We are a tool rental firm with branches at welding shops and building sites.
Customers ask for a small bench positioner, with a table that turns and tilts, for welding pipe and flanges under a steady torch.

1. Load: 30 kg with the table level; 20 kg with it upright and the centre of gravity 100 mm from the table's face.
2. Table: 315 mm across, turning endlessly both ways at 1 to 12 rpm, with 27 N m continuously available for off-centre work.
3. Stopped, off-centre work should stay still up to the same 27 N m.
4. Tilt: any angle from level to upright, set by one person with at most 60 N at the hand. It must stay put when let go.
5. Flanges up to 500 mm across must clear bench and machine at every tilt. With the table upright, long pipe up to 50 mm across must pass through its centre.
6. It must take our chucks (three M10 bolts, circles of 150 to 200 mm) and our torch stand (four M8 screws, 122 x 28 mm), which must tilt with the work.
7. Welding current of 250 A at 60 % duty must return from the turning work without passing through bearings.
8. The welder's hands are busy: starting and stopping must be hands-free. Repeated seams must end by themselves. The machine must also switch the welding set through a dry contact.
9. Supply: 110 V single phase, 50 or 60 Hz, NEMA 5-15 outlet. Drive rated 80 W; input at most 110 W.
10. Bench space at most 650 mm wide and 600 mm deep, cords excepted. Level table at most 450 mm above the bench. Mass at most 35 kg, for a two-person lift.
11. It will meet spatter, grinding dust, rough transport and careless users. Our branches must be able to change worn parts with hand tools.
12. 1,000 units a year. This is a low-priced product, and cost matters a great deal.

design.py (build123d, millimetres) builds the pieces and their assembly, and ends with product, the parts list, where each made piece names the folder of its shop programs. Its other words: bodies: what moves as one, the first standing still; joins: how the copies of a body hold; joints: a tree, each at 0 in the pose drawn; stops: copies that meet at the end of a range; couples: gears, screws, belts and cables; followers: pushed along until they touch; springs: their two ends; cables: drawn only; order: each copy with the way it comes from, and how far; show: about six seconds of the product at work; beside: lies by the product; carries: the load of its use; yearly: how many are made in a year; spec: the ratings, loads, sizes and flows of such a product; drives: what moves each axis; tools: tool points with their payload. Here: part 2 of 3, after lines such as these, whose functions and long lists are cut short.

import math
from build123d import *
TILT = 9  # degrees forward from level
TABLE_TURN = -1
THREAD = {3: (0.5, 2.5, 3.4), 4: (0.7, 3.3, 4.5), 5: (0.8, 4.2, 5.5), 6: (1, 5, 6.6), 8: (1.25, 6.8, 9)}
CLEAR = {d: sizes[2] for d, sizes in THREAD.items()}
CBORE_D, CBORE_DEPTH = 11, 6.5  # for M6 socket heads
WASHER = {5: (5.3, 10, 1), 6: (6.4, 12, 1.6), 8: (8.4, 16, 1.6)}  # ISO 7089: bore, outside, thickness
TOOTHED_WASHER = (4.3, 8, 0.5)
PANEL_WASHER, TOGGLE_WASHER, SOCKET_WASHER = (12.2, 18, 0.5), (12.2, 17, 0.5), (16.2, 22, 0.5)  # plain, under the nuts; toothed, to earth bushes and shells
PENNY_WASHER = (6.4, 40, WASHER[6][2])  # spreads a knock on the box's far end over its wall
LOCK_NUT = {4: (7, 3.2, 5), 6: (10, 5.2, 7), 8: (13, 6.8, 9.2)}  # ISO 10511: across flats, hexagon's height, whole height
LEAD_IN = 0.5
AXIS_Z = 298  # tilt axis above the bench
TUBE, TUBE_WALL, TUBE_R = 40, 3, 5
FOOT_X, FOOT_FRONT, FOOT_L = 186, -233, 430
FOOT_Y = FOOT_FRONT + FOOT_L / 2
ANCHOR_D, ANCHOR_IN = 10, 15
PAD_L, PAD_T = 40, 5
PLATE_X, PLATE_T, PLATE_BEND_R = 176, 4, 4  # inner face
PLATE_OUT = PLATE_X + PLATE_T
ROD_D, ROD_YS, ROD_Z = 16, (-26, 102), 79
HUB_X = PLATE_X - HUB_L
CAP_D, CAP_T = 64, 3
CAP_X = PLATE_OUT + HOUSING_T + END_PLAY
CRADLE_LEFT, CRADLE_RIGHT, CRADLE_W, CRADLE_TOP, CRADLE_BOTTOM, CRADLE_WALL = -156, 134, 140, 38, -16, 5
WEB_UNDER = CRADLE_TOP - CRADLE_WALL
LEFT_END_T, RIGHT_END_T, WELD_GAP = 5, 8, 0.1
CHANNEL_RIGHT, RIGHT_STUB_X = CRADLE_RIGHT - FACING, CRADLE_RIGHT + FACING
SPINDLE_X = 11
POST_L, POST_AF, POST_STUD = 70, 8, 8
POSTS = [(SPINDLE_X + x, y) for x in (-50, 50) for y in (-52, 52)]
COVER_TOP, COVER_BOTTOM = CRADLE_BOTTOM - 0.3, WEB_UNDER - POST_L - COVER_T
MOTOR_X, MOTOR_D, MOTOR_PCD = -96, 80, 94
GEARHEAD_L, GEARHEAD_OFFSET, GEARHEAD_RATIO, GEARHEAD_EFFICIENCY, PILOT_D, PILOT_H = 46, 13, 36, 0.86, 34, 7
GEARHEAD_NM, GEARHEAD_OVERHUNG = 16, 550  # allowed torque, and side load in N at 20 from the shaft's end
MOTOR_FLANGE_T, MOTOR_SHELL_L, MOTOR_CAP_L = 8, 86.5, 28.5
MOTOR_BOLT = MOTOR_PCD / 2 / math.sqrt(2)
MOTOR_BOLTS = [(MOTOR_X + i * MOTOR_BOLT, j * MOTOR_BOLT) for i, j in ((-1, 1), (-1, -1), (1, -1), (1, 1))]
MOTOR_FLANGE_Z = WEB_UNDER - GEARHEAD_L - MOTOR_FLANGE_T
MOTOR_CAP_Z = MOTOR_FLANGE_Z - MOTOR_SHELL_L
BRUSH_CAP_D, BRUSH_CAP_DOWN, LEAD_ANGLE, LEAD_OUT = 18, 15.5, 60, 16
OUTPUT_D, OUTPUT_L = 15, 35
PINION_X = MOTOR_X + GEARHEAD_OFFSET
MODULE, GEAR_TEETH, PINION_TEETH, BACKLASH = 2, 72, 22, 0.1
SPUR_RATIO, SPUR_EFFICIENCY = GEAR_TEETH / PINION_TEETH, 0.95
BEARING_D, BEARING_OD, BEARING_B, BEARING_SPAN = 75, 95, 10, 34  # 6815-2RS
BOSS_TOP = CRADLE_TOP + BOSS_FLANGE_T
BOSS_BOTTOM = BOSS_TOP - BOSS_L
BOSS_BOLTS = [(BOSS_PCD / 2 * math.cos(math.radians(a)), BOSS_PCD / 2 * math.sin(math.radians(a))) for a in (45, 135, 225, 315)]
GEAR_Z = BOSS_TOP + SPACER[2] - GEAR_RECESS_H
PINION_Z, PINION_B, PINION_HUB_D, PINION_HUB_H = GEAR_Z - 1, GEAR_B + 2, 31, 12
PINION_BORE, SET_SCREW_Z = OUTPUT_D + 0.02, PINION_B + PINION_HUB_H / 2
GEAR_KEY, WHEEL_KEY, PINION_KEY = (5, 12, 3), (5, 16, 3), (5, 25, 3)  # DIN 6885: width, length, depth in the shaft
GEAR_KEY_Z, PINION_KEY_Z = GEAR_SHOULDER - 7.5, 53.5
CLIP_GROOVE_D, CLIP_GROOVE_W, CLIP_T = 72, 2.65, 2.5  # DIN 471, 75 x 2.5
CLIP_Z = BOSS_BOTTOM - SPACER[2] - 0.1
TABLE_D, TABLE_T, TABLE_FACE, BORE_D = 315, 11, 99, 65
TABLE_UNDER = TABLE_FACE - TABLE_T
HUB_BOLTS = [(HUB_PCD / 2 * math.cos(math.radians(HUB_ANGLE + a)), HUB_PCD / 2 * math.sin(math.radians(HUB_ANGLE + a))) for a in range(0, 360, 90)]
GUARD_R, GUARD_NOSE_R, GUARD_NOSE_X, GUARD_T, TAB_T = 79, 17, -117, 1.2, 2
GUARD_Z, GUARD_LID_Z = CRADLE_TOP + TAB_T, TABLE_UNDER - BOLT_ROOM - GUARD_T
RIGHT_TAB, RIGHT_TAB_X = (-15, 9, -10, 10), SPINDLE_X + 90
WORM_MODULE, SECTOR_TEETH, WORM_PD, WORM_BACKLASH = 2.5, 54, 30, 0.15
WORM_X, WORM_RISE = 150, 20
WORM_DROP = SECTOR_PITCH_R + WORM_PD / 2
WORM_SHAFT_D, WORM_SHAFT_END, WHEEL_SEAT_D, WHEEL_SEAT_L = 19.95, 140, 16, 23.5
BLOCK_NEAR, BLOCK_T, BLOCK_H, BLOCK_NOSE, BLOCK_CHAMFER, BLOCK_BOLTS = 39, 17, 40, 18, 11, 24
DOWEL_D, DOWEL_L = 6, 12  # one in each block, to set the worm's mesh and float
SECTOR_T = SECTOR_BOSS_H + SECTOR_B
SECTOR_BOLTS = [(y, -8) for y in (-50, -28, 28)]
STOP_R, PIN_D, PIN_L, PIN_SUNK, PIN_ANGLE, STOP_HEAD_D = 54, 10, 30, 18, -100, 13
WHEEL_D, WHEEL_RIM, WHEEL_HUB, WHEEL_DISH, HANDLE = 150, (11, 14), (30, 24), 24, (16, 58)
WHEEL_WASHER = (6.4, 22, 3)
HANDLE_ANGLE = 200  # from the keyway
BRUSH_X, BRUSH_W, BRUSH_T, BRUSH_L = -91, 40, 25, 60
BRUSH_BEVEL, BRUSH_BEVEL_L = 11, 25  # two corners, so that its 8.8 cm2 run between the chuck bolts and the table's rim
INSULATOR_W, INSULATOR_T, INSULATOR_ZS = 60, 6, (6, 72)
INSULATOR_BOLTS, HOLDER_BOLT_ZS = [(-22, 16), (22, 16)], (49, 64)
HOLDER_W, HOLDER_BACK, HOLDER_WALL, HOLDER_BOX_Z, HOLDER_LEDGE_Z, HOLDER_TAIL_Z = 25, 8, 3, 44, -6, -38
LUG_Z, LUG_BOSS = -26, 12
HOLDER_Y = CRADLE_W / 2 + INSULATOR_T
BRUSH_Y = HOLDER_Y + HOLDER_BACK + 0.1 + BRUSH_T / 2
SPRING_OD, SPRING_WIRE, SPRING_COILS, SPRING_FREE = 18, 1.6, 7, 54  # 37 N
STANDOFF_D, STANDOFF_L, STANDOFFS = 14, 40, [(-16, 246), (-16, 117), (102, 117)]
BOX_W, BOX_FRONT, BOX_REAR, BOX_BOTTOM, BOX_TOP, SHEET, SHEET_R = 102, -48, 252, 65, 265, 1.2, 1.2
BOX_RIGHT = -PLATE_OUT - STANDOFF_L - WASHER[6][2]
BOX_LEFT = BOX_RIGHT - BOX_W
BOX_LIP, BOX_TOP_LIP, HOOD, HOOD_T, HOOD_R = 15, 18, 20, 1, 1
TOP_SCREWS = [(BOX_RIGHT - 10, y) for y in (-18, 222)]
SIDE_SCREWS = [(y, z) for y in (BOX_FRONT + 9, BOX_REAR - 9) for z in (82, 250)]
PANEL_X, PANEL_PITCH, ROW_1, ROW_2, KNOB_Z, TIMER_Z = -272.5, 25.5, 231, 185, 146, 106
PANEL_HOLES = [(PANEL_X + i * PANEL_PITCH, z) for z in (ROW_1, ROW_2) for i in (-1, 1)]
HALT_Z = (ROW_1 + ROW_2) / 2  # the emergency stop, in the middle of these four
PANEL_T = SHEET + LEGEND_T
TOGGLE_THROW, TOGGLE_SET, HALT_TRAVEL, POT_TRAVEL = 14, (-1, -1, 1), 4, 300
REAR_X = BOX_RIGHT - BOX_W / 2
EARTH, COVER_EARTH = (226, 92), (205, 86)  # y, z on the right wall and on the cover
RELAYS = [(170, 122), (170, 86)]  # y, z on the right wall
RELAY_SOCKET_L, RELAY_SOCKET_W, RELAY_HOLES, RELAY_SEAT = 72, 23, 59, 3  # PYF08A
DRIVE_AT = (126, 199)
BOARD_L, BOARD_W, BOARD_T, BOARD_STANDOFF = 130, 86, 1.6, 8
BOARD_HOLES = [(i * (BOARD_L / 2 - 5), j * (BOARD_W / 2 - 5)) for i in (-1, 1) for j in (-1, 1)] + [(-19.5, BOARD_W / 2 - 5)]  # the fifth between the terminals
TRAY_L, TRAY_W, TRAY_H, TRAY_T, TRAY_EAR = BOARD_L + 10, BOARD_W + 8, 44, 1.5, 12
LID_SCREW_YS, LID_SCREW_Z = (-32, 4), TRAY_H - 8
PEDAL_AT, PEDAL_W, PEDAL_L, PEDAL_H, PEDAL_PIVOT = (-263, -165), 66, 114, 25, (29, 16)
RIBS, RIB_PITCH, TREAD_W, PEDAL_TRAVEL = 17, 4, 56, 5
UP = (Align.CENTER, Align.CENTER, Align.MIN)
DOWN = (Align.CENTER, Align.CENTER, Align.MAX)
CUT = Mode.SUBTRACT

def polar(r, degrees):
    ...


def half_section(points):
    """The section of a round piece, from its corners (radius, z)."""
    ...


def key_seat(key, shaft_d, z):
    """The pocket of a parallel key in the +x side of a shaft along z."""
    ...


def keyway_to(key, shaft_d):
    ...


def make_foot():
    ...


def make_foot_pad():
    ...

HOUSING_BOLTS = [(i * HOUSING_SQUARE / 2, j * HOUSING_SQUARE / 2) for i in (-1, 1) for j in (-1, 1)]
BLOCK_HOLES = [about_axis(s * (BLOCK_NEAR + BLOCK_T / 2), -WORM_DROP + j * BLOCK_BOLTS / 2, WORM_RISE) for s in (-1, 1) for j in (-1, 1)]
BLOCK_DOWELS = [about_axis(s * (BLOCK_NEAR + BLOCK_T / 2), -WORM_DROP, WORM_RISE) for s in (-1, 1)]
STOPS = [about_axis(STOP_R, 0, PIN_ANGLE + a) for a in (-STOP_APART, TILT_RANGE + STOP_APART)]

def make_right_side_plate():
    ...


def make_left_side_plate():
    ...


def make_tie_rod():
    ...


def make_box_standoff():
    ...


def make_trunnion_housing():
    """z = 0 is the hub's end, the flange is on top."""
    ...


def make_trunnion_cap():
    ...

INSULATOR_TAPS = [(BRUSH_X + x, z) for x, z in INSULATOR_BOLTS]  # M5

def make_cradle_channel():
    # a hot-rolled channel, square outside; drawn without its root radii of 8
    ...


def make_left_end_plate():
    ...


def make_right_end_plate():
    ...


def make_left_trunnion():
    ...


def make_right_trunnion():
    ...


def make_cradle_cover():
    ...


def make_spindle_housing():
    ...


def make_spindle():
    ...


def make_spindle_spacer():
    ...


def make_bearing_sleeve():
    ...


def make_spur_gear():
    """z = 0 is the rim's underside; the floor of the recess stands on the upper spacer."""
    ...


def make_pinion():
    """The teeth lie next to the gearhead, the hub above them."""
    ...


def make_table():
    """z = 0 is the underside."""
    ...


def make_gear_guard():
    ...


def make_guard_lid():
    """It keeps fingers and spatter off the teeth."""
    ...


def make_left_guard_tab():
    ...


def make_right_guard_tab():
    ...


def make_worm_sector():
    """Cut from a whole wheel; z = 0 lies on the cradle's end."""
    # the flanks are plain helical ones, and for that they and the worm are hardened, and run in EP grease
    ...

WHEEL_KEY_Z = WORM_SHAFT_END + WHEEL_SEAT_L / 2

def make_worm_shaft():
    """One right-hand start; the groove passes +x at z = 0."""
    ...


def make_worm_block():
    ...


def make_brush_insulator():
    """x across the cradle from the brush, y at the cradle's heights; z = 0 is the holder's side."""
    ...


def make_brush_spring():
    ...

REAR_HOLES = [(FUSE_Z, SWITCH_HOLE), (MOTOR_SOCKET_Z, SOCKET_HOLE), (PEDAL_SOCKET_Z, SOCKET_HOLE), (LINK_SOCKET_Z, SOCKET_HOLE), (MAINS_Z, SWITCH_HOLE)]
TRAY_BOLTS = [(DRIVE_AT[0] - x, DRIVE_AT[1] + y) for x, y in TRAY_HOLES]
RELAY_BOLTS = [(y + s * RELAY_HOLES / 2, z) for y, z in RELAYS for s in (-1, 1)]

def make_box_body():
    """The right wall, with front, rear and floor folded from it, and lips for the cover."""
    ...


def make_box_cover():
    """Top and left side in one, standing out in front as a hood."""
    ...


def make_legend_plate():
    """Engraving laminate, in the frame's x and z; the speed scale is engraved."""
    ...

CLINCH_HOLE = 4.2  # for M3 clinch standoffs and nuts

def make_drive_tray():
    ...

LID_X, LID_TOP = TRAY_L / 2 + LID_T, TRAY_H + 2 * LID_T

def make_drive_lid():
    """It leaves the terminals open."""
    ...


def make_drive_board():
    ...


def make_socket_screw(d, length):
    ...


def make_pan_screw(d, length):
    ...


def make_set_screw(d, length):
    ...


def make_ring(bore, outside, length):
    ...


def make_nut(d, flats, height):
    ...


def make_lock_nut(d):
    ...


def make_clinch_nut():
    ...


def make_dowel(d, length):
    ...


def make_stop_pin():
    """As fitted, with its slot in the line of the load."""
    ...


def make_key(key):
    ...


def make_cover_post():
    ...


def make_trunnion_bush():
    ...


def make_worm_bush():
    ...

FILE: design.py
def make_bearing_inner_ring():
    with BuildPart() as ring:
        add(make_ring(BEARING_D, BEARING_D + 6.5, BEARING_B))
        chamfer(ring.edges().filter_by(GeomType.CIRCLE).sort_by(SortBy.RADIUS)[:2], 0.6)
    return ring.part


def make_bearing_outer_ring():
    """With its balls and both seals."""
    with BuildPart() as ring:
        add(make_ring(BEARING_OD - 6.5, BEARING_OD, BEARING_B))
        chamfer(ring.edges().filter_by(GeomType.CIRCLE).sort_by(SortBy.RADIUS)[-2:], 0.6)
        with Locations((0, 0, 0.6)):
            add(make_ring(BEARING_D + 6.6, BEARING_OD - 6, BEARING_B - 1.2))
    return ring.part


def make_circlip():
    inner, wide, lug, gap = CLIP_GROOVE_D / 2, 7, 8.4, 9
    with BuildPart() as clip:
        with BuildSketch():
            with Locations((0, 0.2 * wide)):
                Circle(inner + 0.8 * wide)
            with Locations((0, -inner - lug / 2 + 1)):
                RectangleRounded(gap + 12, lug, 1.5)
                Rectangle(gap, 3 * lug, mode=CUT)
                with GridLocations(gap + 6, 0, 2, 1):
                    Circle(1.5, mode=CUT)
            Circle(inner, mode=CUT)
        extrude(amount=-CLIP_T)
    return clip.part


def make_handwheel():
    """Three dished spokes, a keyed hub, and a handle."""
    middle = (WHEEL_D - WHEEL_RIM[0]) / 2
    with BuildPart() as wheel:
        with BuildSketch(Plane.XZ):
            with Locations((middle, WHEEL_DISH)):
                RectangleRounded(*WHEEL_RIM, 4)
        revolve(axis=Axis.Z)
        Cylinder(WHEEL_HUB[0] / 2, WHEEL_HUB[1], align=UP)
        for a in range(HANDLE_ANGLE, HANDLE_ANGLE + 360, 120):
            for r, z, wide in ((WHEEL_HUB[0] / 2 - 4, WHEEL_HUB[1] / 2, 16), (middle, WHEEL_DISH, 11)):
                with BuildSketch(Plane((*polar(r, a), z), x_dir=(*polar(1, a + 90), 0), z_dir=(*polar(1, a), 0))):
                    RectangleRounded(wide, 7, 3)
            loft()
        with Locations((*polar(middle, HANDLE_ANGLE), WHEEL_DISH)):
            Cylinder(4, WHEEL_RIM[1], align=UP)
        with Locations((*polar(middle, HANDLE_ANGLE), WHEEL_DISH + WHEEL_RIM[1] / 2 + 3)):
            Cone(HANDLE[0] / 2 - 2, HANDLE[0] / 2, HANDLE[1], align=UP)
        fillet(wheel.edges().sort_by(Axis.Z)[-1], 3)
        Cylinder(WHEEL_SEAT_D / 2, WHEEL_HUB[1], align=UP, mode=CUT)
        Box(keyway_to(WHEEL_KEY, WHEEL_SEAT_D), WHEEL_KEY[0], WHEEL_HUB[1], align=(Align.MIN, Align.CENTER, Align.MIN), mode=CUT)
    return wheel.part


# ======== Bought: gearmotor, on its own axis at the cradle's heights ========


def make_gearhead():
    """With the motor's square flange below it."""
    with BuildPart() as head:
        with BuildSketch(Plane.XY.offset(MOTOR_FLANGE_Z)):
            RectangleRounded(MOTOR_D, MOTOR_D, 6)
            with GridLocations(2 * MOTOR_BOLT, 2 * MOTOR_BOLT, 2, 2):
                Circle(CLEAR[6] / 2, mode=CUT)
        extrude(amount=WEB_UNDER - MOTOR_FLANGE_Z)
        with Locations((GEARHEAD_OFFSET, 0, WEB_UNDER)):
            Cylinder(PILOT_D / 2, PILOT_H, align=UP)
            Cylinder(OUTPUT_D / 2 + 0.03, 2 * 20, mode=CUT)
    return head.part


def make_gearhead_shaft():
    with BuildPart() as shaft:
        with Locations((0, 0, WEB_UNDER + OUTPUT_L)):
            Cylinder(OUTPUT_D / 2, OUTPUT_L + 19.9, align=DOWN)
        chamfer(shaft.edges().sort_by(Axis.Z)[-1], LEAD_IN)
        add(key_seat(PINION_KEY, OUTPUT_D, PINION_KEY_Z), mode=CUT)
    return shaft.part


def make_motor_shell():
    with BuildPart() as shell:
        with Locations((0, 0, MOTOR_CAP_Z)):
            Cylinder(MOTOR_D / 2 - 0.25, MOTOR_SHELL_L, align=UP)
    return shell.part


def on_motor_cap(degrees):
    """On the end cap's rim, z outward."""
    return Plane((*polar(MOTOR_D / 2, degrees), MOTOR_CAP_Z - BRUSH_CAP_DOWN), x_dir=(0, 0, 1), z_dir=(*polar(1, degrees), 0)).location


def make_motor_end_cap():
    bottom = MOTOR_CAP_Z - MOTOR_CAP_L
    with BuildPart() as cap:
        with Locations((0, 0, bottom)):
            Cylinder(MOTOR_D / 2, MOTOR_CAP_L, align=UP)
        fillet(cap.edges().sort_by(Axis.Z)[0], 2.5)
        with BuildSketch(Plane.XY.offset(bottom)):  # pockets of the two tie screws
            with PolarLocations(MOTOR_D / 2, 2):
                SlotOverall(26, 14)
        extrude(amount=5, mode=CUT)
        with Locations((0, 0, bottom + 5)):
            with PolarLocations(MOTOR_D / 2 - 6, 2):
                Cylinder(4, 3, align=DOWN)
        with Locations(on_motor_cap(90), on_motor_cap(-90)):
            Cylinder(BRUSH_CAP_D / 2, 6, align=DOWN, mode=CUT)
        with Locations(on_motor_cap(LEAD_ANGLE)):
            Cylinder(7.6, 2, align=DOWN, mode=CUT)
    return cap.part


def make_motor_brush_cap():
    with BuildPart() as cap:
        Cylinder(BRUSH_CAP_D / 2, 6, align=DOWN)
        chamfer(cap.edges().sort_by(Axis.Z)[-1], 0.8)
        Box(1.5, 10, 1.5, rotation=(0, 0, -20), align=DOWN, mode=CUT)
    return cap.part


def make_motor_gland():
    with BuildPart() as gland:
        for z, high in ((-2, 5), (LEAD_OUT - 9, 7)):
            with BuildSketch(Plane.XY.offset(z)):
                RegularPolygon(6.5, 6, major_radius=False)
            extrude(amount=high)
        Cylinder(5.5, LEAD_OUT, align=UP)
        Cylinder(3, LEAD_OUT, align=UP, mode=CUT)
    return gland.part


# ======== Bought: weld return brush; x and y from the brush's middle, z at the cradle's heights ========

HOLDER_FACE = HOLDER_Y - BRUSH_Y
HOLDER_TAPS = [(z, 5, HOLDER_BACK) for z in HOLDER_BOLT_ZS] + [(LUG_Z, 8, LUG_BOSS)]  # height, thread, its length


def make_brush_holder():
    back, top = (Align.CENTER, Align.MIN, Align.MIN), INSULATOR_ZS[1]
    deep = HOLDER_BACK + BRUSH_T + HOLDER_WALL
    with BuildPart() as holder:
        with Locations((0, HOLDER_FACE, HOLDER_TAIL_Z)):
            Box(HOLDER_W, HOLDER_BACK, top - HOLDER_TAIL_Z, align=back)
            Box(HOLDER_W, LUG_BOSS, HOLDER_LEDGE_Z - HOLDER_TAIL_Z, align=back)
        with Locations((0, HOLDER_FACE, HOLDER_BOX_Z)):
            Box(BRUSH_W + 2 * HOLDER_WALL, deep, top - HOLDER_BOX_Z, align=back)
        with Locations((0, HOLDER_FACE, HOLDER_LEDGE_Z - 5)):
            Box(HOLDER_W, deep - 2 * HOLDER_WALL, 5, align=back)
        with Locations((0, 0, HOLDER_LEDGE_Z)):
            Cylinder(SPRING_OD / 2 - SPRING_WIRE - 0.5, 4, align=UP)
        with Locations((0, 0, HOLDER_BOX_Z)):
            Box(BRUSH_W + 0.2, BRUSH_T + 0.2, top - HOLDER_BOX_Z, align=UP, mode=CUT)
        for z, d, length in HOLDER_TAPS:
            with Locations(Location((0, HOLDER_FACE, z), (-90, 0, 0))):
                Cylinder(d / 2, length, align=UP, mode=CUT)
    return holder.part


def make_brush():
    with BuildPart() as brush:
        Box(BRUSH_W, BRUSH_T, BRUSH_L, align=UP)
        with BuildSketch(Plane.XY.offset(BRUSH_L)):
            with Locations(*[(s * BRUSH_W / 2, -s * BRUSH_T / 2) for s in (-1, 1)]):
                RegularPolygon(BRUSH_BEVEL, 4)
        extrude(amount=-BRUSH_BEVEL_L, mode=CUT)
        chamfer(brush.edges().group_by(Axis.Z)[-1], 0.5)  # it rides over spatter and rust
        Cylinder(SPRING_OD / 2 - SPRING_WIRE - 0.5, 4, align=DOWN)
    return brush.part


RETURN_LUG, EARTH_TAG = (8.4, 16, 2.4, 39, 10.6, 8.2, 15), (4.3, 8, 1.6, 18, 4.2, 2.6, 7)  # hole, palm, its thickness, length, tube, its bore, barrel


def make_lug(hole, wide, thick, length, tube, inner, barrel):
    """A ring terminal; the wire leaves along +x."""
    end = length - wide / 2
    with BuildPart() as lug:
        with BuildSketch():
            Circle(wide / 2)
            with Locations((wide / 4, 0)):
                Rectangle(wide / 2 + 0.2, wide)
            Circle(hole / 2, mode=CUT)
        extrude(amount=thick)
        with BuildSketch(Plane.YZ.offset(wide / 2)):
            with Locations((0, thick / 2)):
                RectangleRounded(wide, thick, 0.2 * thick)
        with BuildSketch(Plane.YZ.offset(end - barrel)):
            with Locations((0, tube / 2)):
                RectangleRounded(tube, tube, tube / 2 - 0.02)
        loft()
        with Locations(Location((end, 0, tube / 2), (0, 90, 0))):
            Cylinder(tube / 2, barrel, align=DOWN)
            Cylinder(inner / 2, barrel, align=DOWN, mode=CUT)
        with Locations((end - barrel + inner / 2, 0, tube)):
            Cylinder(0.8, tube, mode=CUT)  # to see that the wire is home
    return lug.part


# ======== Bought: panel parts; z = 0 is the panel's back, z points out of the box, y up ========

TOGGLE_DEEP, BUTTON_DEEP, POT_DEEP, TIMER_DEEP, SOCKET_DEEP, FUSE_DEEP = 28, 22, 16, 98, 12, 32  # to the terminals' ends
HALT_DEEP, HALT_POLES, HALT_COLLAR, HALT_HEAD, HALT_STEM = 26, (8, 7), (24, 3), (30, 12), (10, 12)  # emergency stop; the last three: diameter, length
TOGGLE_PIVOT, TOGGLE_BUSH_L, TOGGLE_COLLAR, TOGGLE_POLES, TAG_PITCH, POT_POLES, CAP_STEM = 7, 11, 1.5, (10.5, 9.5), 6, (7, 7), (4, 5)


def make_toggle_case():
    with BuildPart() as case:
        with Locations((0, 0, -20)):
            Box(19, 29, 20 - TOGGLE_COLLAR, align=UP)
            with GridLocations(*TOGGLE_POLES, 2, 3):
                Box(6.3, 0.8, TOGGLE_DEEP - 20, align=DOWN)
    return case.part


def make_toggle_bush():
    with BuildPart() as bush:
        Cylinder(6, TOGGLE_BUSH_L, align=UP)
        chamfer(bush.edges().sort_by(Axis.Z)[-1], 0.7)
        Cylinder(8, TOGGLE_COLLAR, align=DOWN)
        with Locations((0, 0, TOGGLE_PIVOT - 4)):
            Cylinder(4, TOGGLE_BUSH_L, align=UP, mode=CUT)
    return bush.part


def make_toggle_lever():
    with BuildPart() as lever:
        Sphere(4)
        Cone(2, 2.8, 21, align=UP)
        with Locations((0, 0, 21)):
            Sphere(3)
    return lever.part


def make_panel_body(bezel, high):
    """The barrel of a 12 mm lamp, with its two tags."""
    with BuildPart() as body:
        with Locations((0, 0, PANEL_T)):
            Cylinder(bezel / 2, high, align=UP)
            Cylinder(6, PANEL_T + BUTTON_DEEP - 6, align=DOWN)
        chamfer(body.edges().sort_by(Axis.Z)[-1], 1.2)
        with Locations((0, 0, PANEL_T + high)):
            Cylinder(*CAP_STEM, align=DOWN, mode=CUT)
        with Locations((0, 0, 6 - BUTTON_DEEP)):
            with GridLocations(TAG_PITCH, 0, 2, 1):
                Box(0.6, 3, 6, align=DOWN)
    return body.part


def make_panel_cap():
    with BuildPart() as cap:
        Cylinder(5.8, 5, align=UP)
        fillet(cap.edges().sort_by(Axis.Z)[-1], 1.2)
        Cylinder(*CAP_STEM, align=DOWN)
    return cap.part


def make_emergency_stop():
    """Its collar and barrel, with the tags of both contacts."""
    with BuildPart() as body:
        with Locations((0, 0, PANEL_T)):
            Cylinder(HALT_COLLAR[0] / 2, HALT_COLLAR[1], align=UP)
            Cylinder(8, PANEL_T + HALT_DEEP - 6, align=DOWN)
        chamfer(body.edges().sort_by(Axis.Z)[-1], 1)
        with Locations((0, 0, PANEL_T + HALT_COLLAR[1])):
            Cylinder(HALT_STEM[0] / 2 + 0.05, HALT_STEM[1], align=DOWN, mode=CUT)
        with Locations((0, 0, 6 - HALT_DEEP)):
            with GridLocations(*HALT_POLES, 2, 2):
                Box(0.6, 3, 6, align=DOWN)
    return body.part


def make_emergency_stop_head():
    """z = 0 is the underside of the mushroom."""
    with BuildPart() as head:
        Cylinder(HALT_HEAD[0] / 2, HALT_HEAD[1], align=UP)
        fillet(head.edges().sort_by(Axis.Z)[-1], 4)
        Cylinder(HALT_STEM[0] / 2, HALT_STEM[1], align=DOWN)
    return head.part


def make_potentiometer():
    with BuildPart() as pot:
        Cylinder(12, 10, align=DOWN)
        Cylinder(4, 6, align=UP)
        with Locations((0, POT_POLES[1], -10)):
            with GridLocations(POT_POLES[0], 0, 3, 1):
                Box(2.5, 0.6, POT_DEEP - 10, align=DOWN)
        Cylinder(3.02, 2 * 6, mode=CUT)
    return pot.part


def make_potentiometer_shaft():
    with BuildPart() as shaft:
        with Locations((0, 0, -6)):
            Cylinder(3, 22, align=UP)
        with Locations((1.5, 0, 8)):
            Box(3, 6, 8, align=(Align.MIN, Align.CENTER, Align.MIN), mode=CUT)
    return shaft.part


def make_knob():
    with BuildPart() as knob:
        with Locations((0, 0, PANEL_T + 1)):
            Cylinder(13, 3, align=UP)
            Cone(11.5, 10.5, 16, align=UP)
        with Locations((0, 0, PANEL_T + 4)):
            with PolarLocations(14.2, 8, 22.5):
                Cylinder(4, 14, align=UP, mode=CUT)
        with Locations((-10.5, 0, PANEL_T + 4)):
            Box(3, 1.5, 13, align=UP)  # pointer
        Cylinder(7.5, 7, align=UP, mode=CUT)
        with BuildSketch():
            Circle(3)
            with Locations((1.5, 0)):
                Rectangle(3, 6, align=(Align.MIN, Align.CENTER), mode=CUT)
        extrude(amount=16, mode=CUT)
        Cylinder(3, 8, align=UP, mode=CUT)
    return knob.part


def make_knob_cap():
    with BuildPart() as cap:
        Cylinder(7.8, 0.6, align=UP)
    return cap.part


TIMER_POLES = dict(enumerate([(x, y) for y in (-14, 14) for x in (-15, -5, 5, 15)], 1))  # 2 and 7: supply; 8 and 5: the contact that opens


def make_timer():
    with BuildPart() as timer:
        with Locations((0, 0, PANEL_T)):
            Box(48, 48, 6, align=UP)
            Box(45, 45, PANEL_T + TIMER_DEEP - 2, align=DOWN)
        with Locations(*[(x, y, 2 - TIMER_DEEP) for x, y in TIMER_POLES.values()]):
            Cylinder(3, 2, align=DOWN)  # screw terminals of the socket
        with Locations((0, -10, PANEL_T + 6)):
            Box(34, 16, 2, align=UP)
            with GridLocations(6, 11, 5, 2):
                Box(3, 2.5, 4, align=UP)  # buttons of the thumbwheels
        with Locations((0, -10, PANEL_T + 8)):
            with GridLocations(6, 0, 5, 1):
                Box(3.5, 4.5, 1, align=DOWN, mode=CUT)
    return timer.part


def make_timer_display():
    with BuildPart() as display:
        with Locations((0, 12.5, PANEL_T + 6)):
            Box(44, 18, 1, align=UP)
        with Locations((0, 12.5, PANEL_T + 7)):
            with GridLocations(7.5, 0, 4, 1):
                Box(5.5, 10, 0.3, align=DOWN, mode=CUT)
    return display.part


def make_timer_cover():
    with BuildPart() as cover:
        with Locations((0, 0, PANEL_T)):
            Box(51, 51, 13, align=UP)
            fillet(cover.edges().filter_by(Axis.Z), 2)
            Box(48, 48, 11.5, align=UP, mode=CUT)
    return cover.part


def make_timer_clip():
    with BuildPart() as clip:
        with BuildSketch():
            Rectangle(56, 50)
            Rectangle(45, 45, mode=CUT)
        extrude(amount=-10)
    return clip.part


def socket_poles(count):
    return [polar(3.8, 90 + 180 / count + 360 * k / count) for k in range(count)]


def make_gx_socket(poles):
    """The reversed kind: the live side has the sunk contacts, the plug has the pins."""
    with BuildPart() as socket:
        Cylinder(8, 11.5, align=UP)
        Cylinder(9.5, 2.5, align=DOWN)
        Cylinder(8, 7.5, align=DOWN)
        with Locations((0, 0, 1)):
            Cylinder(6.6, 11, align=UP, mode=CUT)
        with Locations((0, 6.6, 1)):
            Box(2.2, 1.2, 11, align=UP, mode=CUT)  # slot for the plug's key
        Cylinder(5.3, 11, align=UP)
        with Locations(*socket_poles(poles)):
            Cylinder(1, SOCKET_DEEP, align=DOWN)
        with Locations(*[(x, y, 2) for x, y in socket_poles(poles)]):
            Cylinder(1, 9, align=UP, mode=CUT)
    return socket.part


PLUG_L = 40


def make_gx_plug(poles):
    with BuildPart() as plug:
        revolve(half_section([(0, 1), (6.45, 1), (6.45, 11.5), (8, 11.5), (8, 4.5), (9.5, 4.5), (9.5, 15), (8.5, 15), (8.5, 29), (5.5, 32), (5.5, PLUG_L), (0, PLUG_L)]), Axis.Z)
        with Locations((0, 6.5, 1)):
            Box(1.8, 1, 10.5, align=UP)  # key
        with Locations((0, 0, PLUG_L - 3.5)):
            Box(17, 5, 5)  # cable clamp
        with Locations((0, 0, PLUG_L)):
            Cylinder(3.2, 10, align=DOWN, mode=CUT)
        Cylinder(5.4, 11.5, align=UP, mode=CUT)
        with Locations(*[(x, y, 11.5) for x, y in socket_poles(poles)]):
            Cylinder(1, 8.5, align=DOWN)
    return plug.part


def make_fuse_holder():
    with BuildPart() as holder:
        with Locations((0, 0, SHEET)):
            Cylinder(7.5, 3, align=UP)
            Cylinder(6, 11, align=UP)
            Cylinder(6, SHEET + 12, align=DOWN)
        Cylinder(5, FUSE_DEEP - 6, align=DOWN)
        with Locations((0, 0, 6 - FUSE_DEEP)):
            with GridLocations(0, TAG_PITCH, 1, 2):
                Box(3, 0.6, 6, align=DOWN)
    return holder.part


GLAND_L = 22


def make_mains_gland():
    with BuildPart() as gland:
        Cylinder(6, 8, align=DOWN)
        with BuildSketch():
            RegularPolygon(7.5, 6, major_radius=False)
        extrude(amount=3.5)
        revolve(half_section([(0, 0), (6, 0), (6, 5.5), (8.3, 5.5), (8.3, 17), (6, GLAND_L), (0, GLAND_L)]), Axis.Z)
        Hole(3.25)
    return gland.part


# NEMA 5-15P; the blades point to -z, the cord leaves along +z
BLADE_PITCH, BLADE_W, BLADE_T, BLADE_L, EARTH_PIN_D, EARTH_PIN_Y, EARTH_PIN_L = 12.7, 6.35, 1.52, 17.5, 4.75, 11.89, 20.6
MAINS_PLUG_W, MAINS_PLUG_H, MAINS_PLUG_OFF, MAINS_PLUG_L, CORD_RELIEF, CORD_STUB, CORD_D = 26, 27, 5.2, 26, 20, 40, 6.2


def make_mains_plug():
    def rounded(z, wide, high, share):
        with BuildSketch(Plane.XY.offset(z)) as outline:
            with Locations((0, -MAINS_PLUG_OFF)):
                RectangleRounded(wide, high, min(wide, high) * share)
        return outline.sketch

    with BuildPart() as plug:
        extrude(rounded(0, MAINS_PLUG_W, MAINS_PLUG_H, 0.3), 5)
        loft([rounded(5, MAINS_PLUG_W, MAINS_PLUG_H, 0.3), rounded(MAINS_PLUG_L, CORD_D + 7, CORD_D + 5, 0.4)])
        for k in range(5):  # ribs of the bend relief
            extrude(rounded(MAINS_PLUG_L + (k + 0.4) * CORD_RELIEF / 5, CORD_D + 5 - 0.6 * k, CORD_D + 4 - 0.5 * k, 0.45), 0.6 * CORD_RELIEF / 5)
        for d, length in ((CORD_D + 2, CORD_RELIEF), (CORD_D, CORD_RELIEF + CORD_STUB)):
            extrude(rounded(MAINS_PLUG_L - 1, d, d, 0.49), length + 1)
    return plug.part


def make_mains_contacts():
    with BuildPart() as contacts:
        for s in (-1, 1):
            with BuildSketch(Plane.YZ.offset(s * BLADE_PITCH / 2)):
                with Locations((0, -BLADE_L / 2)):
                    Rectangle(BLADE_W, BLADE_L)
                with Locations((0, -11.7)):
                    Circle(1.6, mode=CUT)
            extrude(amount=BLADE_T / 2, both=True)
        chamfer(contacts.faces().group_by(Axis.Z)[0].edges(), 0.5)
        with Locations((0, -EARTH_PIN_Y, 0)):
            Cylinder(EARTH_PIN_D / 2, EARTH_PIN_L, align=DOWN)
        fillet(contacts.faces().sort_by(Axis.Z)[0].edges(), 0.4 * EARTH_PIN_D)
    return contacts.part


RELAY_POLES = {name: (x, y) for x, names in ((30, ("coil 1", "coil 2")), (20, ("a common", "b common")), (-20, ("a open", "b open")), (-30, ("a shut", "b shut"))) for name, y in zip(names, (-7.5, 7.5))}
RELAY_POLE_Z = 20


def make_relay_socket():
    """z = 0 lies on the wall; its two screws sit in wells between the terminals."""
    with BuildPart() as socket:
        Box(RELAY_SOCKET_L, RELAY_SOCKET_W, RELAY_POLE_Z - 2, align=UP)
        Box(30, RELAY_SOCKET_W, 26, align=UP)
        with Locations(*[(x, y, RELAY_POLE_Z) for x, y in RELAY_POLES.values()]):
            Cylinder(3, 2, align=DOWN)
        with Locations(*[(s * RELAY_HOLES / 2, 0, RELAY_POLE_Z) for s in (-1, 1)]):
            CounterBoreHole(CLEAR[4] / 2, 4.3, RELAY_POLE_Z - RELAY_SEAT)
        with Locations((0, 0, 26)):
            with GridLocations(6, 13, 4, 2):
                Box(0.6, 2.5, 6, align=DOWN, mode=CUT)
    return socket.part


def make_relay():
    with BuildPart() as relay:
        with Locations((0, 0, 26)):
            Box(28, 21.5, 35, align=UP)
            fillet(relay.edges().filter_by(Axis.Z), 1.5)
            with GridLocations(6, 13, 4, 2):
                Box(0.64, 2.5, 5.5, align=DOWN)
    return relay.part


# ======== Bought: foot switch; z = 0 is the floor, the lead leaves at +y ========

PEDAL_LEAD = (-4, PEDAL_L / 2 + 6, 8)


def make_pedal_base():
    with BuildPart() as base:
        with Locations((0, 2, 0)):
            Box(PEDAL_W - 4, PEDAL_L - 9, 12, align=UP)
        with Locations((0, PEDAL_PIVOT[0], 0)):
            Box(PEDAL_W - 4, 14, PEDAL_PIVOT[1] + 4, align=UP)
        with Locations(Location((0, *PEDAL_PIVOT), (0, 90, 0))):
            Cylinder(1.5, PEDAL_W + 1)
        with Locations(*[Location((s * (PEDAL_W / 2 + 0.2), *PEDAL_PIVOT), (0, s * 90, 0)) for s in (-1, 1)]):
            Cylinder(2.8, 1.6, align=UP)
        with Locations(Location(PEDAL_LEAD, (-90, 0, 0))):
            Cylinder(3.5, 10, align=DOWN)
    return base.part


def make_pedal_treadle():
    with BuildPart() as treadle:
        with Locations((0, 0, PEDAL_H)):
            Box(PEDAL_W, PEDAL_L, 13, align=DOWN)
        fillet(treadle.edges().group_by(Axis.Z)[-1] + treadle.edges().filter_by(Axis.Z), 1.4)
        Box(PEDAL_W - 3, PEDAL_L - 3, PEDAL_H - 1.5, align=UP, mode=CUT)
        with Locations(Location((0, *PEDAL_PIVOT), (0, 90, 0))):
            Cylinder(1.55, PEDAL_W, mode=CUT)
    return treadle.part


def make_pedal_tread():
    with BuildPart() as tread:
        with Locations((0, 4 + (RIBS * RIB_PITCH - PEDAL_L) / 2, PEDAL_H)):
            Box(TREAD_W + 2, RIBS * RIB_PITCH + 1, 0.6, align=UP)
            with GridLocations(0, RIB_PITCH, 1, RIBS):
                Box(TREAD_W, RIB_PITCH / 2, 1.6, align=UP)
    return tread.part


# ======== Places ========


def facing(x, y, z, way, across=None):
    """A place whose z points the given way."""
    return Plane((x, y, z), x_dir=across or ((0, 1, 0) if way[0] else (1, 0, 0)), z_dir=way).location


def point(place, *xyz):
    return [round(v, 3) for v in (place * Pos(*xyz)).position]


def way(place, *xyz):
    return [round(v, 5) for v in (place * Pos(*xyz)).position - place.position]


RIGHT, LEFT, REAR, FRONT, ABOVE, BELOW = (1, 0, 0), (-1, 0, 0), (0, 1, 0), (0, -1, 0), (0, 0, 1), (0, 0, -1)
FRAME = Location()
CRADLE = Location((0, 0, AXIS_Z), (TILT, 0, 0))
BOSS = CRADLE * Pos(SPINDLE_X, 0, 0)
SPINDLE = BOSS * Rot(0, 0, TABLE_TURN)
MOTOR = CRADLE * Pos(MOTOR_X, 0, 0)
PINION = CRADLE * Pos(PINION_X, 0, 0) * Rot(0, 0, 180 / PINION_TEETH - TABLE_TURN * SPUR_RATIO)
SECTOR = CRADLE * facing(CRADLE_RIGHT, 0, 0, RIGHT)
WORM_LINE = Location((0, 0, AXIS_Z), (WORM_RISE, 0, 0)) * facing(WORM_X, 0, -WORM_DROP, REAR)
WORM = WORM_LINE * Rot(0, 0, (WORM_RISE - TILT - 90) * SECTOR_TEETH % 360 - 90)  # a groove faces the nearest tooth
WHEEL = WORM * Pos(0, 0, WORM_SHAFT_END)
BRUSH = CRADLE * Pos(BRUSH_X, BRUSH_Y, 0)
BRAID_LUG = BRUSH * facing(0, HOLDER_FACE + LUG_BOSS, LUG_Z, REAR, BELOW)
PEDAL = Pos(*PEDAL_AT, 0)
MAINS_PLUG = facing(-300, 480, MAINS_PLUG_H / 2 + MAINS_PLUG_OFF, FRONT)


def on_panel(x, z):
    return facing(x, BOX_FRONT + SHEET, z, FRONT)


def on_rear(z):
    return facing(REAR_X, BOX_REAR - SHEET, z, REAR, LEFT)


def on_wall(y, z):
    return facing(BOX_RIGHT - SHEET, y, z, LEFT, FRONT)


LAMP, POWER, MODE, DIRECTION = (on_panel(*at) for at in PANEL_HOLES)
POWER, MODE, DIRECTION = TOGGLES = [at * Pos(0, 0, -TOGGLE_WASHER[2]) for at in (POWER, MODE, DIRECTION)]
TOGGLE_FRONT = TOGGLE_WASHER[2] + PANEL_T
POT, TIMER, HALT = on_panel(PANEL_X, KNOB_Z), on_panel(PANEL_X, TIMER_Z), on_panel(PANEL_X, HALT_Z)
FUSE, MOTOR_SOCKET, PEDAL_SOCKET, LINK_SOCKET, GLAND = (on_rear(z) for z, _ in REAR_HOLES)
SOCKETS = (MOTOR_SOCKET, PEDAL_SOCKET, LINK_SOCKET)
MOTOR_POLES, PEDAL_POLES, LINK_POLES = 3, 2, 4  # no plug fits another's socket
RUN_RELAY, WELD_RELAY = (on_wall(*at) for at in RELAYS)
DRIVE = on_wall(*DRIVE_AT)
EARTH_STUDS = [on_wall(*EARTH), facing(BOX_LEFT, *COVER_EARTH, RIGHT)]  # on bare metal
EARTH_LUG, COVER_LUG = (at * Pos(0, 0, TOOTHED_WASHER[2]) * Rot(0, 0, 90) for at in EARTH_STUDS)
SIDES = ((-1, LEFT), (1, RIGHT))
ROD_SEATS = [facing(s * PLATE_OUT, y, ROD_Z, out) for s, out in SIDES for y in ROD_YS]
INSULATOR_SEATS = [CRADLE * facing(x, HOLDER_Y, z, REAR) for x, z in INSULATOR_TAPS]
MOTOR_SEATS = [CRADLE * Pos(x, y, CRADLE_TOP + (TAB_T if k == 0 else 0)) for k, (x, y) in enumerate(MOTOR_BOLTS)]
TAB_SEAT = CRADLE * Pos(RIGHT_TAB_X, 0, CRADLE_TOP + TAB_T)
HOUSING_SEATS = [facing(s * PLATE_X, y, AXIS_Z + z, (-s, 0, 0)) for s in (-1, 1) for y, z in HOUSING_BOLTS]
BLOCK_SEATS = [facing(PLATE_OUT, *at, RIGHT) for at in BLOCK_HOLES]
STANDOFF_SEATS = [facing(-PLATE_X, *at, RIGHT) for at in STANDOFFS]
BOX_SEATS = [seat for at in STANDOFFS for seat in (facing(BOX_RIGHT, *at, RIGHT), on_wall(*at))]  # outside and inside
WALL_SEATS = [(on_wall(*at), SHEET, TRAY_T) for at in TRAY_BOLTS] + [(on_wall(*at) * Rot(180, 0, 0), RELAY_SEAT, SHEET) for at in RELAY_BOLTS]  # with what lies under the head, and under the nut
WALL_SEATS += [(at, sheet, TOOTHED_WASHER[2] + EARTH_TAG[2]) for at, sheet in zip(EARTH_STUDS, (SHEET, HOOD_T))]

if __name__ == "__main__":
    foot, pad, rod, standoff = make_foot(), make_foot_pad(), make_tie_rod(), make_box_standoff()
    housing, trunnion_bush, cap = make_trunnion_housing(), make_trunnion_bush(), make_trunnion_cap()
    block, worm_bush, post, brush_cap = make_worm_block(), make_worm_bush(), make_cover_post(), make_motor_brush_cap()
    outer_ring, inner_ring = make_bearing_outer_ring(), make_bearing_inner_ring()
    washer = {d: make_ring(*sizes) for d, sizes in WASHER.items()}
    nut = {d: make_lock_nut(d) for d in LOCK_NUT}
    penny_washer, toothed_washer, earth_lug, clinch_nut = make_ring(*PENNY_WASHER), make_ring(*TOOTHED_WASHER), make_lug(*EARTH_TAG), make_clinch_nut()
    over = {d: Pos(0, 0, sizes[2]) for d, sizes in WASHER.items()}
    m6x14, m8x16, m8x20 = make_socket_screw(6, 14), make_socket_screw(8, 16), make_socket_screw(8, 20)
    m5x10, m5x12, m6x12, m6x30, m6x70 = (make_socket_screw(*size) for size in ((5, 10), (5, 12), (6, 12), (6, 30), (6, 70)))
    pan3, pan4, pan5, tapping = make_pan_screw(3, 5), make_pan_screw(4, 10), make_pan_screw(5, 10), make_pan_screw(3.5, 9.5)
    toggle_case, toggle_bush, toggle_lever, panel_cap = make_toggle_case(), make_toggle_bush(), make_toggle_lever(), make_panel_cap()
    panel_nut, socket_nut = make_nut(12, 15, 2.5), make_nut(16, 19, 2.5)
    panel_washer, toggle_washer, socket_washer = make_ring(*PANEL_WASHER), make_ring(*TOGGLE_WASHER), make_ring(*SOCKET_WASHER)
    spacer, dowel = make_spindle_spacer(), make_dowel(DOWEL_D, DOWEL_L)
    relay_socket, cube, board_standoff = make_relay_socket(), make_relay(), make_ring(3, CLINCH_HOLE, BOARD_STANDOFF)
    assembly = Compound(children=[
        *[Pos(s * FOOT_X, FOOT_Y, PAD_T + TUBE / 2) * foot for s in (-1, 1)],  # Foot
        *[Pos(s * FOOT_X, FOOT_Y, 0) * Rot(0, 0, a) * Pos(0, ANCHOR_IN - FOOT_L / 2, 0) * pad for s in (-1, 1) for a in (0, 180)],  # Foot pad
        Pos(-PLATE_X, 0, 0) * make_left_side_plate(),  # Left side plate-1
        Pos(PLATE_X, 0, 0) * make_right_side_plate(),  # Right side plate-1
        *[facing(-PLATE_X, y, ROD_Z, RIGHT) * rod for y in ROD_YS],  # Tie rod
        *[facing(s * HUB_X, 0, AXIS_Z, out) * housing for s, out in SIDES],  # Trunnion housing
        *[facing(s * HUB_X, 0, AXIS_Z, out) * trunnion_bush for s, out in SIDES],  # Trunnion bush
        *[facing(s * CAP_X, 0, AXIS_Z, out) * cap for s, out in SIDES],  # Trunnion cap

        *[seat * washer[8] for seat in (*ROD_SEATS, BRAID_LUG * Pos(0, 0, RETURN_LUG[2]))],  # Washer M8
        *[seat * over[8] * m8x20 for seat in ROD_SEATS],  # Tie rod screw
        *[facing(s * (CAP_X + CAP_T), 0, AXIS_Z, out) * m8x16 for s, out in SIDES],  # Cap screw
        *[seat * washer[6] for seat in HOUSING_SEATS + BLOCK_SEATS + STANDOFF_SEATS + BOX_SEATS[:4] + MOTOR_SEATS],  # Washer M6
        *[seat * over[6] * m6x12 for seat in HOUSING_SEATS],  # Trunnion screw
        *[facing(PLATE_X, *at, LEFT) * m8x16 for at in STOPS],  # Stop screw
        *[facing(PLATE_OUT, *at, RIGHT) * nut[8] for at in STOPS],  # Stop nut
        CRADLE * make_cradle_channel(),  # Cradle channel-1
        CRADLE * facing(CRADLE_LEFT, 0, 0, RIGHT) * make_left_end_plate(),  # Left end plate-1
        CRADLE * facing(RIGHT_STUB_X - RIGHT_END_T, 0, 0, RIGHT) * make_right_end_plate(),  # Right end plate-1
        CRADLE * facing(CRADLE_LEFT, 0, 0, LEFT) * make_left_trunnion(),  # Left trunnion-1
        CRADLE * facing(RIGHT_STUB_X, 0, 0, RIGHT) * make_right_trunnion(),  # Right trunnion-1
        CRADLE * make_cradle_cover(),  # Cradle cover-1
        *[CRADLE * Pos(x, y, WEB_UNDER) * post for x, y in POSTS],  # Cover post
        *[CRADLE * facing(x, y, COVER_BOTTOM, BELOW) * pan5 for x, y in POSTS],  # Cover screw
        BOSS * make_spindle_housing(),  # Spindle housing-1
        *[BOSS * facing(x, y, WEB_UNDER, BELOW) * m5x10 for x, y in BOSS_BOLTS],  # Housing screw
        *[BOSS * Pos(0, 0, BOSS_BOTTOM + z) * outer_ring for z in (BEARING_SPAN, 0)],  # Bearing outer ring
        *[SPINDLE * Pos(0, 0, BOSS_BOTTOM + z) * inner_ring for z in (BEARING_SPAN, 0)],  # Bearing inner ring
        SPINDLE * make_spindle(),  # Spindle-1
        SPINDLE * facing(BEARING_D / 2 - GEAR_KEY[2], 0, GEAR_KEY_Z, RIGHT, ABOVE) * make_key(GEAR_KEY),  # Gear key-1
        SPINDLE * Pos(0, 0, GEAR_Z) * make_spur_gear(),  # Spur gear-1
        *[SPINDLE * Pos(0, 0, z) * spacer for z in (CLIP_Z, BOSS_TOP)],  # Spindle spacer
        SPINDLE * Pos(0, 0, BOSS_BOTTOM + BEARING_B) * make_bearing_sleeve(),  # Bearing sleeve-1
        SPINDLE * Pos(0, 0, CLIP_Z) * make_circlip(),  # Circlip-1
        SPINDLE * Pos(0, 0, TABLE_UNDER) * make_table(),  # Table-1
        *[SPINDLE * Pos(x, y, TABLE_FACE - CBORE_DEPTH) * m6x12 for x, y in HUB_BOLTS],  # Table screw
        MOTOR * make_gearhead(),  # Gearhead-1
        MOTOR * make_motor_shell(),  # Motor shell-1
        MOTOR * make_motor_end_cap(),  # Motor end cap-1
        *[MOTOR * on_motor_cap(a) * brush_cap for a in (-90, 90)],  # Motor brush cap
        MOTOR * on_motor_cap(LEAD_ANGLE) * make_motor_gland(),  # Motor gland-1
        PINION * make_gearhead_shaft(),  # Gearhead shaft-1
        PINION * facing(OUTPUT_D / 2 - PINION_KEY[2], 0, PINION_KEY_Z, RIGHT, ABOVE) * make_key(PINION_KEY),  # Pinion key-1
        PINION * Pos(0, 0, PINION_Z) * make_pinion(),  # Pinion-1
        PINION * facing(-OUTPUT_D / 2 - 8, 0, PINION_Z + SET_SCREW_Z, LEFT) * make_set_screw(5, 8),  # Pinion set screw-1
        *[seat * washer[5] for seat in (TAB_SEAT, *INSULATOR_SEATS)],  # Washer M5
        *[seat * over[6] * m6x70 for seat in MOTOR_SEATS],  # Motor screw
        *[CRADLE * facing(x, y, MOTOR_FLANGE_Z, BELOW) * nut[6] for x, y in MOTOR_BOLTS],  # Motor nut
        BOSS * Pos(0, 0, GUARD_Z) * make_gear_guard(),  # Gear guard-1
        BOSS * Pos(0, 0, GUARD_LID_Z) * make_guard_lid(),  # Guard lid-1
        MOTOR_SEATS[0] * Pos(0, 0, -TAB_T) * make_left_guard_tab(),  # Left guard tab-1
        TAB_SEAT * Pos(0, 0, -TAB_T) * make_right_guard_tab(),  # Right guard tab-1
        TAB_SEAT * over[5] * m5x10,  # Guard screw-1
        SECTOR * make_worm_sector(),  # Worm sector-1
        *[SECTOR * Pos(x, y, SECTOR_T - CBORE_DEPTH) * m6x30 for x, y in SECTOR_BOLTS],  # Sector screw
        SECTOR * Pos(*polar(STOP_R, PIN_ANGLE), SECTOR_T - PIN_SUNK) * make_stop_pin(),  # Stop pin-1
        WORM * make_worm_shaft(),  # Worm shaft-1
        *[WORM_LINE * Pos(0, 0, s * (BLOCK_NEAR + BLOCK_T / 2)) * block for s in (-1, 1)],  # Worm block
        *[seat * over[6] * m6x14 for seat in BLOCK_SEATS],  # Block screw
        *[facing(PLATE_OUT - DOWEL_L, *at, RIGHT) * dowel for at in BLOCK_DOWELS],  # Block dowel
        *[WORM_LINE * facing(0, 0, s * BLOCK_NEAR, (0, 0, -s)) * worm_bush for s in (-1, 1)],  # Worm bush
        WORM * facing(WHEEL_SEAT_D / 2 - WHEEL_KEY[2], 0, WHEEL_KEY_Z, RIGHT, ABOVE) * make_key(WHEEL_KEY),  # Handwheel key-1
        WHEEL * make_handwheel(),  # Handwheel-1
        WHEEL * Pos(0, 0, WHEEL_HUB[1]) * make_ring(*WHEEL_WASHER),  # Handwheel washer-1
        WHEEL * Pos(0, 0, WHEEL_HUB[1] + WHEEL_WASHER[2]) * m6x14,  # Handwheel screw-1
        CRADLE * facing(BRUSH_X, HOLDER_Y, 0, FRONT) * make_brush_insulator(),  # Brush insulator-1
        *[seat * over[5] * m5x12 for seat in INSULATOR_SEATS],  # Insulator screw
        BRUSH * make_brush_holder(),  # Brush holder-1
        *[CRADLE * facing(BRUSH_X, CRADLE_W / 2, z, FRONT) * make_pan_screw(5, 12) for z in HOLDER_BOLT_ZS],  # Holder screw
        BRUSH * Pos(0, 0, HOLDER_LEDGE_Z) * make_brush_spring(),  # Brush spring-1
        BRUSH * Pos(0, 0, TABLE_UNDER - BRUSH_L) * make_brush(),  # Brush-1
        BRAID_LUG * make_lug(*RETURN_LUG),  # Braid lug-1
        BRAID_LUG * Pos(0, 0, RETURN_LUG[2]) * over[8] * m8x16,  # Return terminal screw-1
        *[facing(-PLATE_OUT, *at, LEFT) * standoff for at in STANDOFFS],  # Box standoff
        *[seat * over[6] * m6x14 for seat in STANDOFF_SEATS],  # Standoff screw
        *[seat * penny_washer for seat in BOX_SEATS[4:]],  # Penny washer
        *[seat * over[6] * m6x12 for seat in BOX_SEATS[1::2]],  # Box screw
        FRAME * make_box_body(),  # Box body-1
        FRAME * make_box_cover(),  # Box cover-1
        *[facing(x, y, BOX_TOP + HOOD_T, ABOVE) * tapping for x, y in TOP_SCREWS],  # Tapping screw
        *[facing(BOX_LEFT - HOOD_T, *at, LEFT) * tapping for at in SIDE_SCREWS],  # Tapping screw
        facing(0, BOX_FRONT, 0, FRONT) * make_legend_plate(),  # Legend plate-1
        *[at * toggle_case for at in TOGGLES],  # Toggle case
        *[at * toggle_bush for at in TOGGLES],  # Toggle bush
        *[at * Pos(0, 0, TOGGLE_PIVOT) * Rot(s * TOGGLE_THROW, 0, 0) * toggle_lever for at, s in zip(TOGGLES, TOGGLE_SET)],  # Toggle lever
        *[at * toggle_washer for at in TOGGLES],  # Toggle washer
        *[at * Pos(0, 0, TOGGLE_FRONT) * panel_washer for at in TOGGLES],  # Panel washer
        *[at * Pos(0, 0, TOGGLE_FRONT + PANEL_WASHER[2]) * panel_nut for at in TOGGLES],  # Panel nut
        *[at * Rot(180, 0, 0) * panel_nut for at in (LAMP, FUSE)],  # Panel nut
        LAMP * make_panel_body(15, 3),  # Pilot lamp-1
        LAMP * Pos(0, 0, PANEL_T + 3) * panel_cap,  # Pilot lamp lens-1
        HALT * make_emergency_stop(),  # Emergency stop-1
        HALT * Pos(0, 0, PANEL_T + HALT_COLLAR[1] + HALT_TRAVEL) * make_emergency_stop_head(),  # Emergency stop head-1
        POT * make_potentiometer(),  # Potentiometer-1
        POT * make_potentiometer_shaft(),  # Potentiometer shaft-1
        POT * Pos(0, 0, PANEL_T) * make_nut(8, 10, 2),  # Potentiometer nut-1
        POT * make_knob(),  # Speed knob-1
        POT * Pos(0, 0, PANEL_T + 17) * make_knob_cap(),  # Speed knob cap-1
        TIMER * make_timer(),  # Timer-1
        TIMER * make_timer_display(),  # Timer display-1
        TIMER * make_timer_cover(),  # Timer cover-1
        TIMER * make_timer_clip(),  # Timer clip-1
        FUSE * make_fuse_holder(),  # Fuse holder-1
        MOTOR_SOCKET * make_gx_socket(MOTOR_POLES),  # Motor socket-1
        MOTOR_SOCKET * make_gx_plug(MOTOR_POLES),  # Motor plug-1
        PEDAL_SOCKET * make_gx_socket(PEDAL_POLES),  # Signal socket-1
        PEDAL_SOCKET * make_gx_plug(PEDAL_POLES),  # Signal plug-1
        LINK_SOCKET * make_gx_socket(LINK_POLES),  # Link socket-1
        LINK_SOCKET * make_gx_plug(LINK_POLES),  # Link plug-1
        *[at * Pos(0, 0, SHEET) * socket_washer for at in SOCKETS],  # Socket washer
        *[at * socket_nut for at in (*[place * Pos(0, 0, SHEET + SOCKET_WASHER[2]) for place in SOCKETS], HALT * Rot(180, 0, 0))],  # Socket nut
        GLAND * Pos(0, 0, SHEET) * make_mains_gland(),  # Mains gland-1
        GLAND * Rot(180, 0, 0) * make_nut(12, 15, 2.8),  # Gland nut-1
        MAINS_PLUG * make_mains_plug(),  # Mains plug-1
        MAINS_PLUG * make_mains_contacts(),  # Mains contacts-1
        *[at * toothed_washer for at in EARTH_STUDS],  # Toothed washer
        *[at * earth_lug for at in (EARTH_LUG, COVER_LUG)],  # Earth lug
        *[at * relay_socket for at in (RUN_RELAY, WELD_RELAY)],  # Relay socket
        *[at * cube for at in (RUN_RELAY, WELD_RELAY)],  # Relay
        *[at * Rot(180, 0, 0) * Pos(0, 0, sheet) * pan4 for at, sheet, _ in WALL_SEATS],  # Wall screw
        *[at * Pos(0, 0, under) * nut[4] for at, _, under in WALL_SEATS],  # Wall nut
        DRIVE * make_drive_tray(),  # Drive tray-1
        *[DRIVE * Pos(x, y, 0) * board_standoff for x, y in BOARD_HOLES],  # Board standoff
        *[DRIVE * facing(s * (TRAY_L / 2 - TRAY_T), y, LID_SCREW_Z, (-s, 0, 0)) * clinch_nut for s in (-1, 1) for y in LID_SCREW_YS],  # Lid nut
        DRIVE * Pos(0, 0, BOARD_STANDOFF) * make_drive_board(),  # Drive board-1
        DRIVE * make_drive_lid(),  # Drive lid-1
        *[DRIVE * Pos(x, y, BOARD_STANDOFF + BOARD_T) * pan3 for x, y in BOARD_HOLES],  # Drive screw
        *[DRIVE * facing(s * LID_X, y, LID_SCREW_Z, out) * pan3 for s, out in SIDES for y in LID_SCREW_YS],  # Drive screw
        PEDAL * make_pedal_base(),  # Pedal base-1
        PEDAL * make_pedal_treadle(),  # Pedal treadle-1
        PEDAL * make_pedal_tread(),  # Pedal tread-1
    ])

# ======== The product ========

BLUE, BLACK, BLACKENED = "#3f94d6 paint", "#1c1c1e paint", "blackened steel"
S235, C45, DC01 = "mild steel S235", "steel C45", "steel DC01"
MADE = {
    "Foot": (S235, BLUE), "Foot pad": (S235, BLUE), "Left side plate": (S235, BLUE), "Right side plate": (S235, BLUE),
    "Tie rod": (S235, BLACKENED), "Trunnion housing": (S235, BLACKENED), "Trunnion cap": (S235, BLUE),
    "Cradle channel": (S235, BLACK), "Left end plate": (S235, BLACK), "Right end plate": (S235, BLACK),
    "Left trunnion": ("structural steel S355", BLACK), "Right trunnion": ("structural steel S355", BLACK), "Cradle cover": (DC01, BLACK),
    "Spindle housing": (S235, BLACKENED), "Spindle": (C45, BLACKENED), "Spur gear": (C45, BLACKENED), "Pinion": ("alloy steel 42CrMo4", BLACKENED), "Table": (S235, BLACKENED),
    "Gear guard": (DC01, BLUE), "Left guard tab": (DC01, BLUE), "Right guard tab": (DC01, BLUE),
    "Worm sector": (C45, BLACKENED), "Worm shaft": (C45, BLACKENED), "Worm block": (S235, BLACKENED),
    "Brush insulator": ("phenolic laminate", "#d9a52b plastic"), "Brush spring": ("stainless steel 304", "stainless steel"),
    "Box standoff": (S235, BLACKENED), "Box body": (DC01, BLUE), "Box cover": (DC01, BLUE), "Legend plate": ("ABS", "white plastic"),
    "Drive tray": ("aluminium 5052-H32", "aluminium"), "Drive lid": ("stainless steel 304", "stainless steel"), "Drive board": ("FR4", "green plastic"),
    "Spindle spacer": (DC01, BLACKENED), "Bearing sleeve": (S235, BLACKENED), "Guard lid": (DC01, BLUE),
}
# Zinc screws are class 8.8, black ones 12.9; every machine screw that has no lock nut goes in with medium threadlocker.
STANDARD = {
    "Washer M5": "ISO7089 M5", "Washer M6": "ISO7089 M6", "Washer M8": "ISO7089 M8", "Trunnion screw": "ISO4762 M6x12",
    "Block screw": "ISO4762 M6x14", "Insulator screw": "ISO4762 M5x12", "Standoff screw": "ISO4762 M6x14",
    "Stop screw": "ISO4762 M8x16", "Stop nut": "ISO7040 M8", "Cover screw": "ISO7045 M5x10", "Housing screw": "ISO4762 M5x10",
    "Pinion set screw": "ISO4026 M5x8", "Motor nut": "ISO7040 M6", "Guard screw": "ISO4762 M5x10",
    "Holder screw": "ISO7045 M5x12", "Return terminal screw": "ISO4762 M8x16", "Box screw": "ISO4762 M6x12", "Tapping screw": "TAPPING 3.5x9.5",
    "Wall screw": "ISO7045 M4x10", "Wall nut": "ISO10511 M4", "Board standoff": "STANDOFF M3x8", "Lid nut": "CLINCH M3", "Drive screw": "ISO7045 M3x5",
}
BLACK_SCREWS = {
    "Motor screw": "ISO4762 M6x70", "Tie rod screw": "ISO4762 M8x20", "Cap screw": "ISO4762 M8x16", "Table screw": "ISO4762 M6x12",
    "Sector screw": "ISO4762 M6x30", "Handwheel screw": "ISO4762 M6x14",
}


def thread(male, d, pitch, start, end):
    as_point = lambda at: at if isinstance(at, tuple) else (0, 0, at)
    return {"male": male, "d": d, "pitch": pitch, "from": as_point(start), "to": as_point(end)}


def unit(name, material, finish, grams, *threads):
    return {"bought": name, "material": material, "finish": finish, "grams": grams, **({"threads": threads} if threads else {})}


GEARMOTOR = f"DC gear motor 110 V 80 W 1800 rpm, 80 mm frame, with reinforced gearbox {GEARHEAD_RATIO}:1, {GEARHEAD_NM} N m, overhung load {GEARHEAD_OVERHUNG} N"
BEARING = "ball bearing 6815-2RS, 75 x 95 x 10, sealed"
BRUSH_SET = "weld return carbon brush 40 x 25 with holder and braids, 300 A at 60 % duty"
TOGGLE = "toggle switch M12, DPDT, 10 A 250 V"
PILOT = "plastic panel indicator lamp 12 mm with solder tags, LED, 24 V DC, red"
EMERGENCY_STOP = "emergency stop button 16 mm, latching, twist to release, 2 normally closed contacts, 5 A 250 V, red head 30, yellow collar"
POTENTIOMETER = "rotary potentiometer 24 mm, 4k7 linear, insulated for 250 V, with D shaft and M8 bush of nylon"
KNOB = "control knob for shaft 6 mm D, 22 x 16, skirt 26, black, aluminium cap"
TIMER_UNIT = "digital timer DH48S, 24 V DC, 5 A contact, 48 x 48, with socket and clear cover"
MAINS_LEAD = "NEMA mains plug 5-15P, 1.8 m cord SVT 18/3, 10 A"
FOOT_SWITCH = "foot switch, momentary, 10 A 250 V, 66 x 114"
UNITS = {
    "Trunnion bush": unit("sintered bronze bush 25 x 32 x 20", "sintered bronze", "bronze", 42),
    "Worm bush": unit("flanged sintered iron bush 20 x 26 x 20, flange 32 x 3, oiled", "sintered steel", "steel", 32),
    "Cover post": unit("male-female hexagon standoff M5 x 70 + 8, 8 across flats", "steel", "zinc steel", 30, thread(True, 5, 0.8, 0, POST_STUD), thread(False, 5, 0.8, -POST_L, 12 - POST_L)),
    "Bearing outer ring": unit(BEARING, "bearing steel", "ground steel", 92),
    "Bearing inner ring": unit(BEARING, "bearing steel", "ground steel", 58),
    "Circlip": {**unit("shaft circlip DIN 471 75 x 2.5, groove 72 x 2.65", "spring steel", BLACKENED, 25), "flexible": True},
    "Gear key": unit("parallel key DIN6885 A 5 x 5 x 12, steel C45", C45, "steel", 2),
    "Pinion key": unit("parallel key DIN6885 A 5 x 5 x 25, steel C45", C45, "steel", 4.7),
    "Handwheel key": unit("parallel key DIN6885 A 5 x 5 x 16, steel C45", C45, "steel", 2.9),
    "Stop pin": unit("slotted spring pin ISO 8752 10 x 30, heavy duty, 70 kN", "spring steel", BLACKENED, 11),
    "Block dowel": unit("hardened dowel pin 6 m6 x 12, steel, ISO 8734", "hardened steel, 60 HRC", "ground steel", 2.6),
    "Penny washer": unit("penny washer M6, 40 x 1.6, zinc steel", "steel", "zinc steel", 15),
    "Handwheel": unit("spoked handwheel 150, bore 16 with keyway, with handle", "cast iron", "chrome", 680),
    "Handwheel washer": unit("handwheel retaining washer GN 184, 6.4 x 22 x 3", "steel", BLACKENED, 8),
    "Gearhead": unit(GEARMOTOR, "aluminium", "light grey paint", 800),
    "Gearhead shaft": unit(GEARMOTOR, "steel", "steel", 73),
    "Motor shell": unit(GEARMOTOR, "steel", "#4a5466 paint", 1600),
    "Motor end cap": unit(GEARMOTOR, "aluminium", "#cfd0d0 paint", 200),
    "Motor brush cap": unit(GEARMOTOR, "bakelite", "black plastic", 4),
    "Motor gland": unit(GEARMOTOR, "brass", "chrome", 12),
    "Brush holder": unit(BRUSH_SET, "die-cast aluminium", "aluminium", 112, *[thread(False, d, THREAD[d][0], (0, HOLDER_FACE, z), (0, HOLDER_FACE + length, z)) for z, d, length in HOLDER_TAPS]),
    "Brush": unit(BRUSH_SET, "copper graphite", "copper", 290),
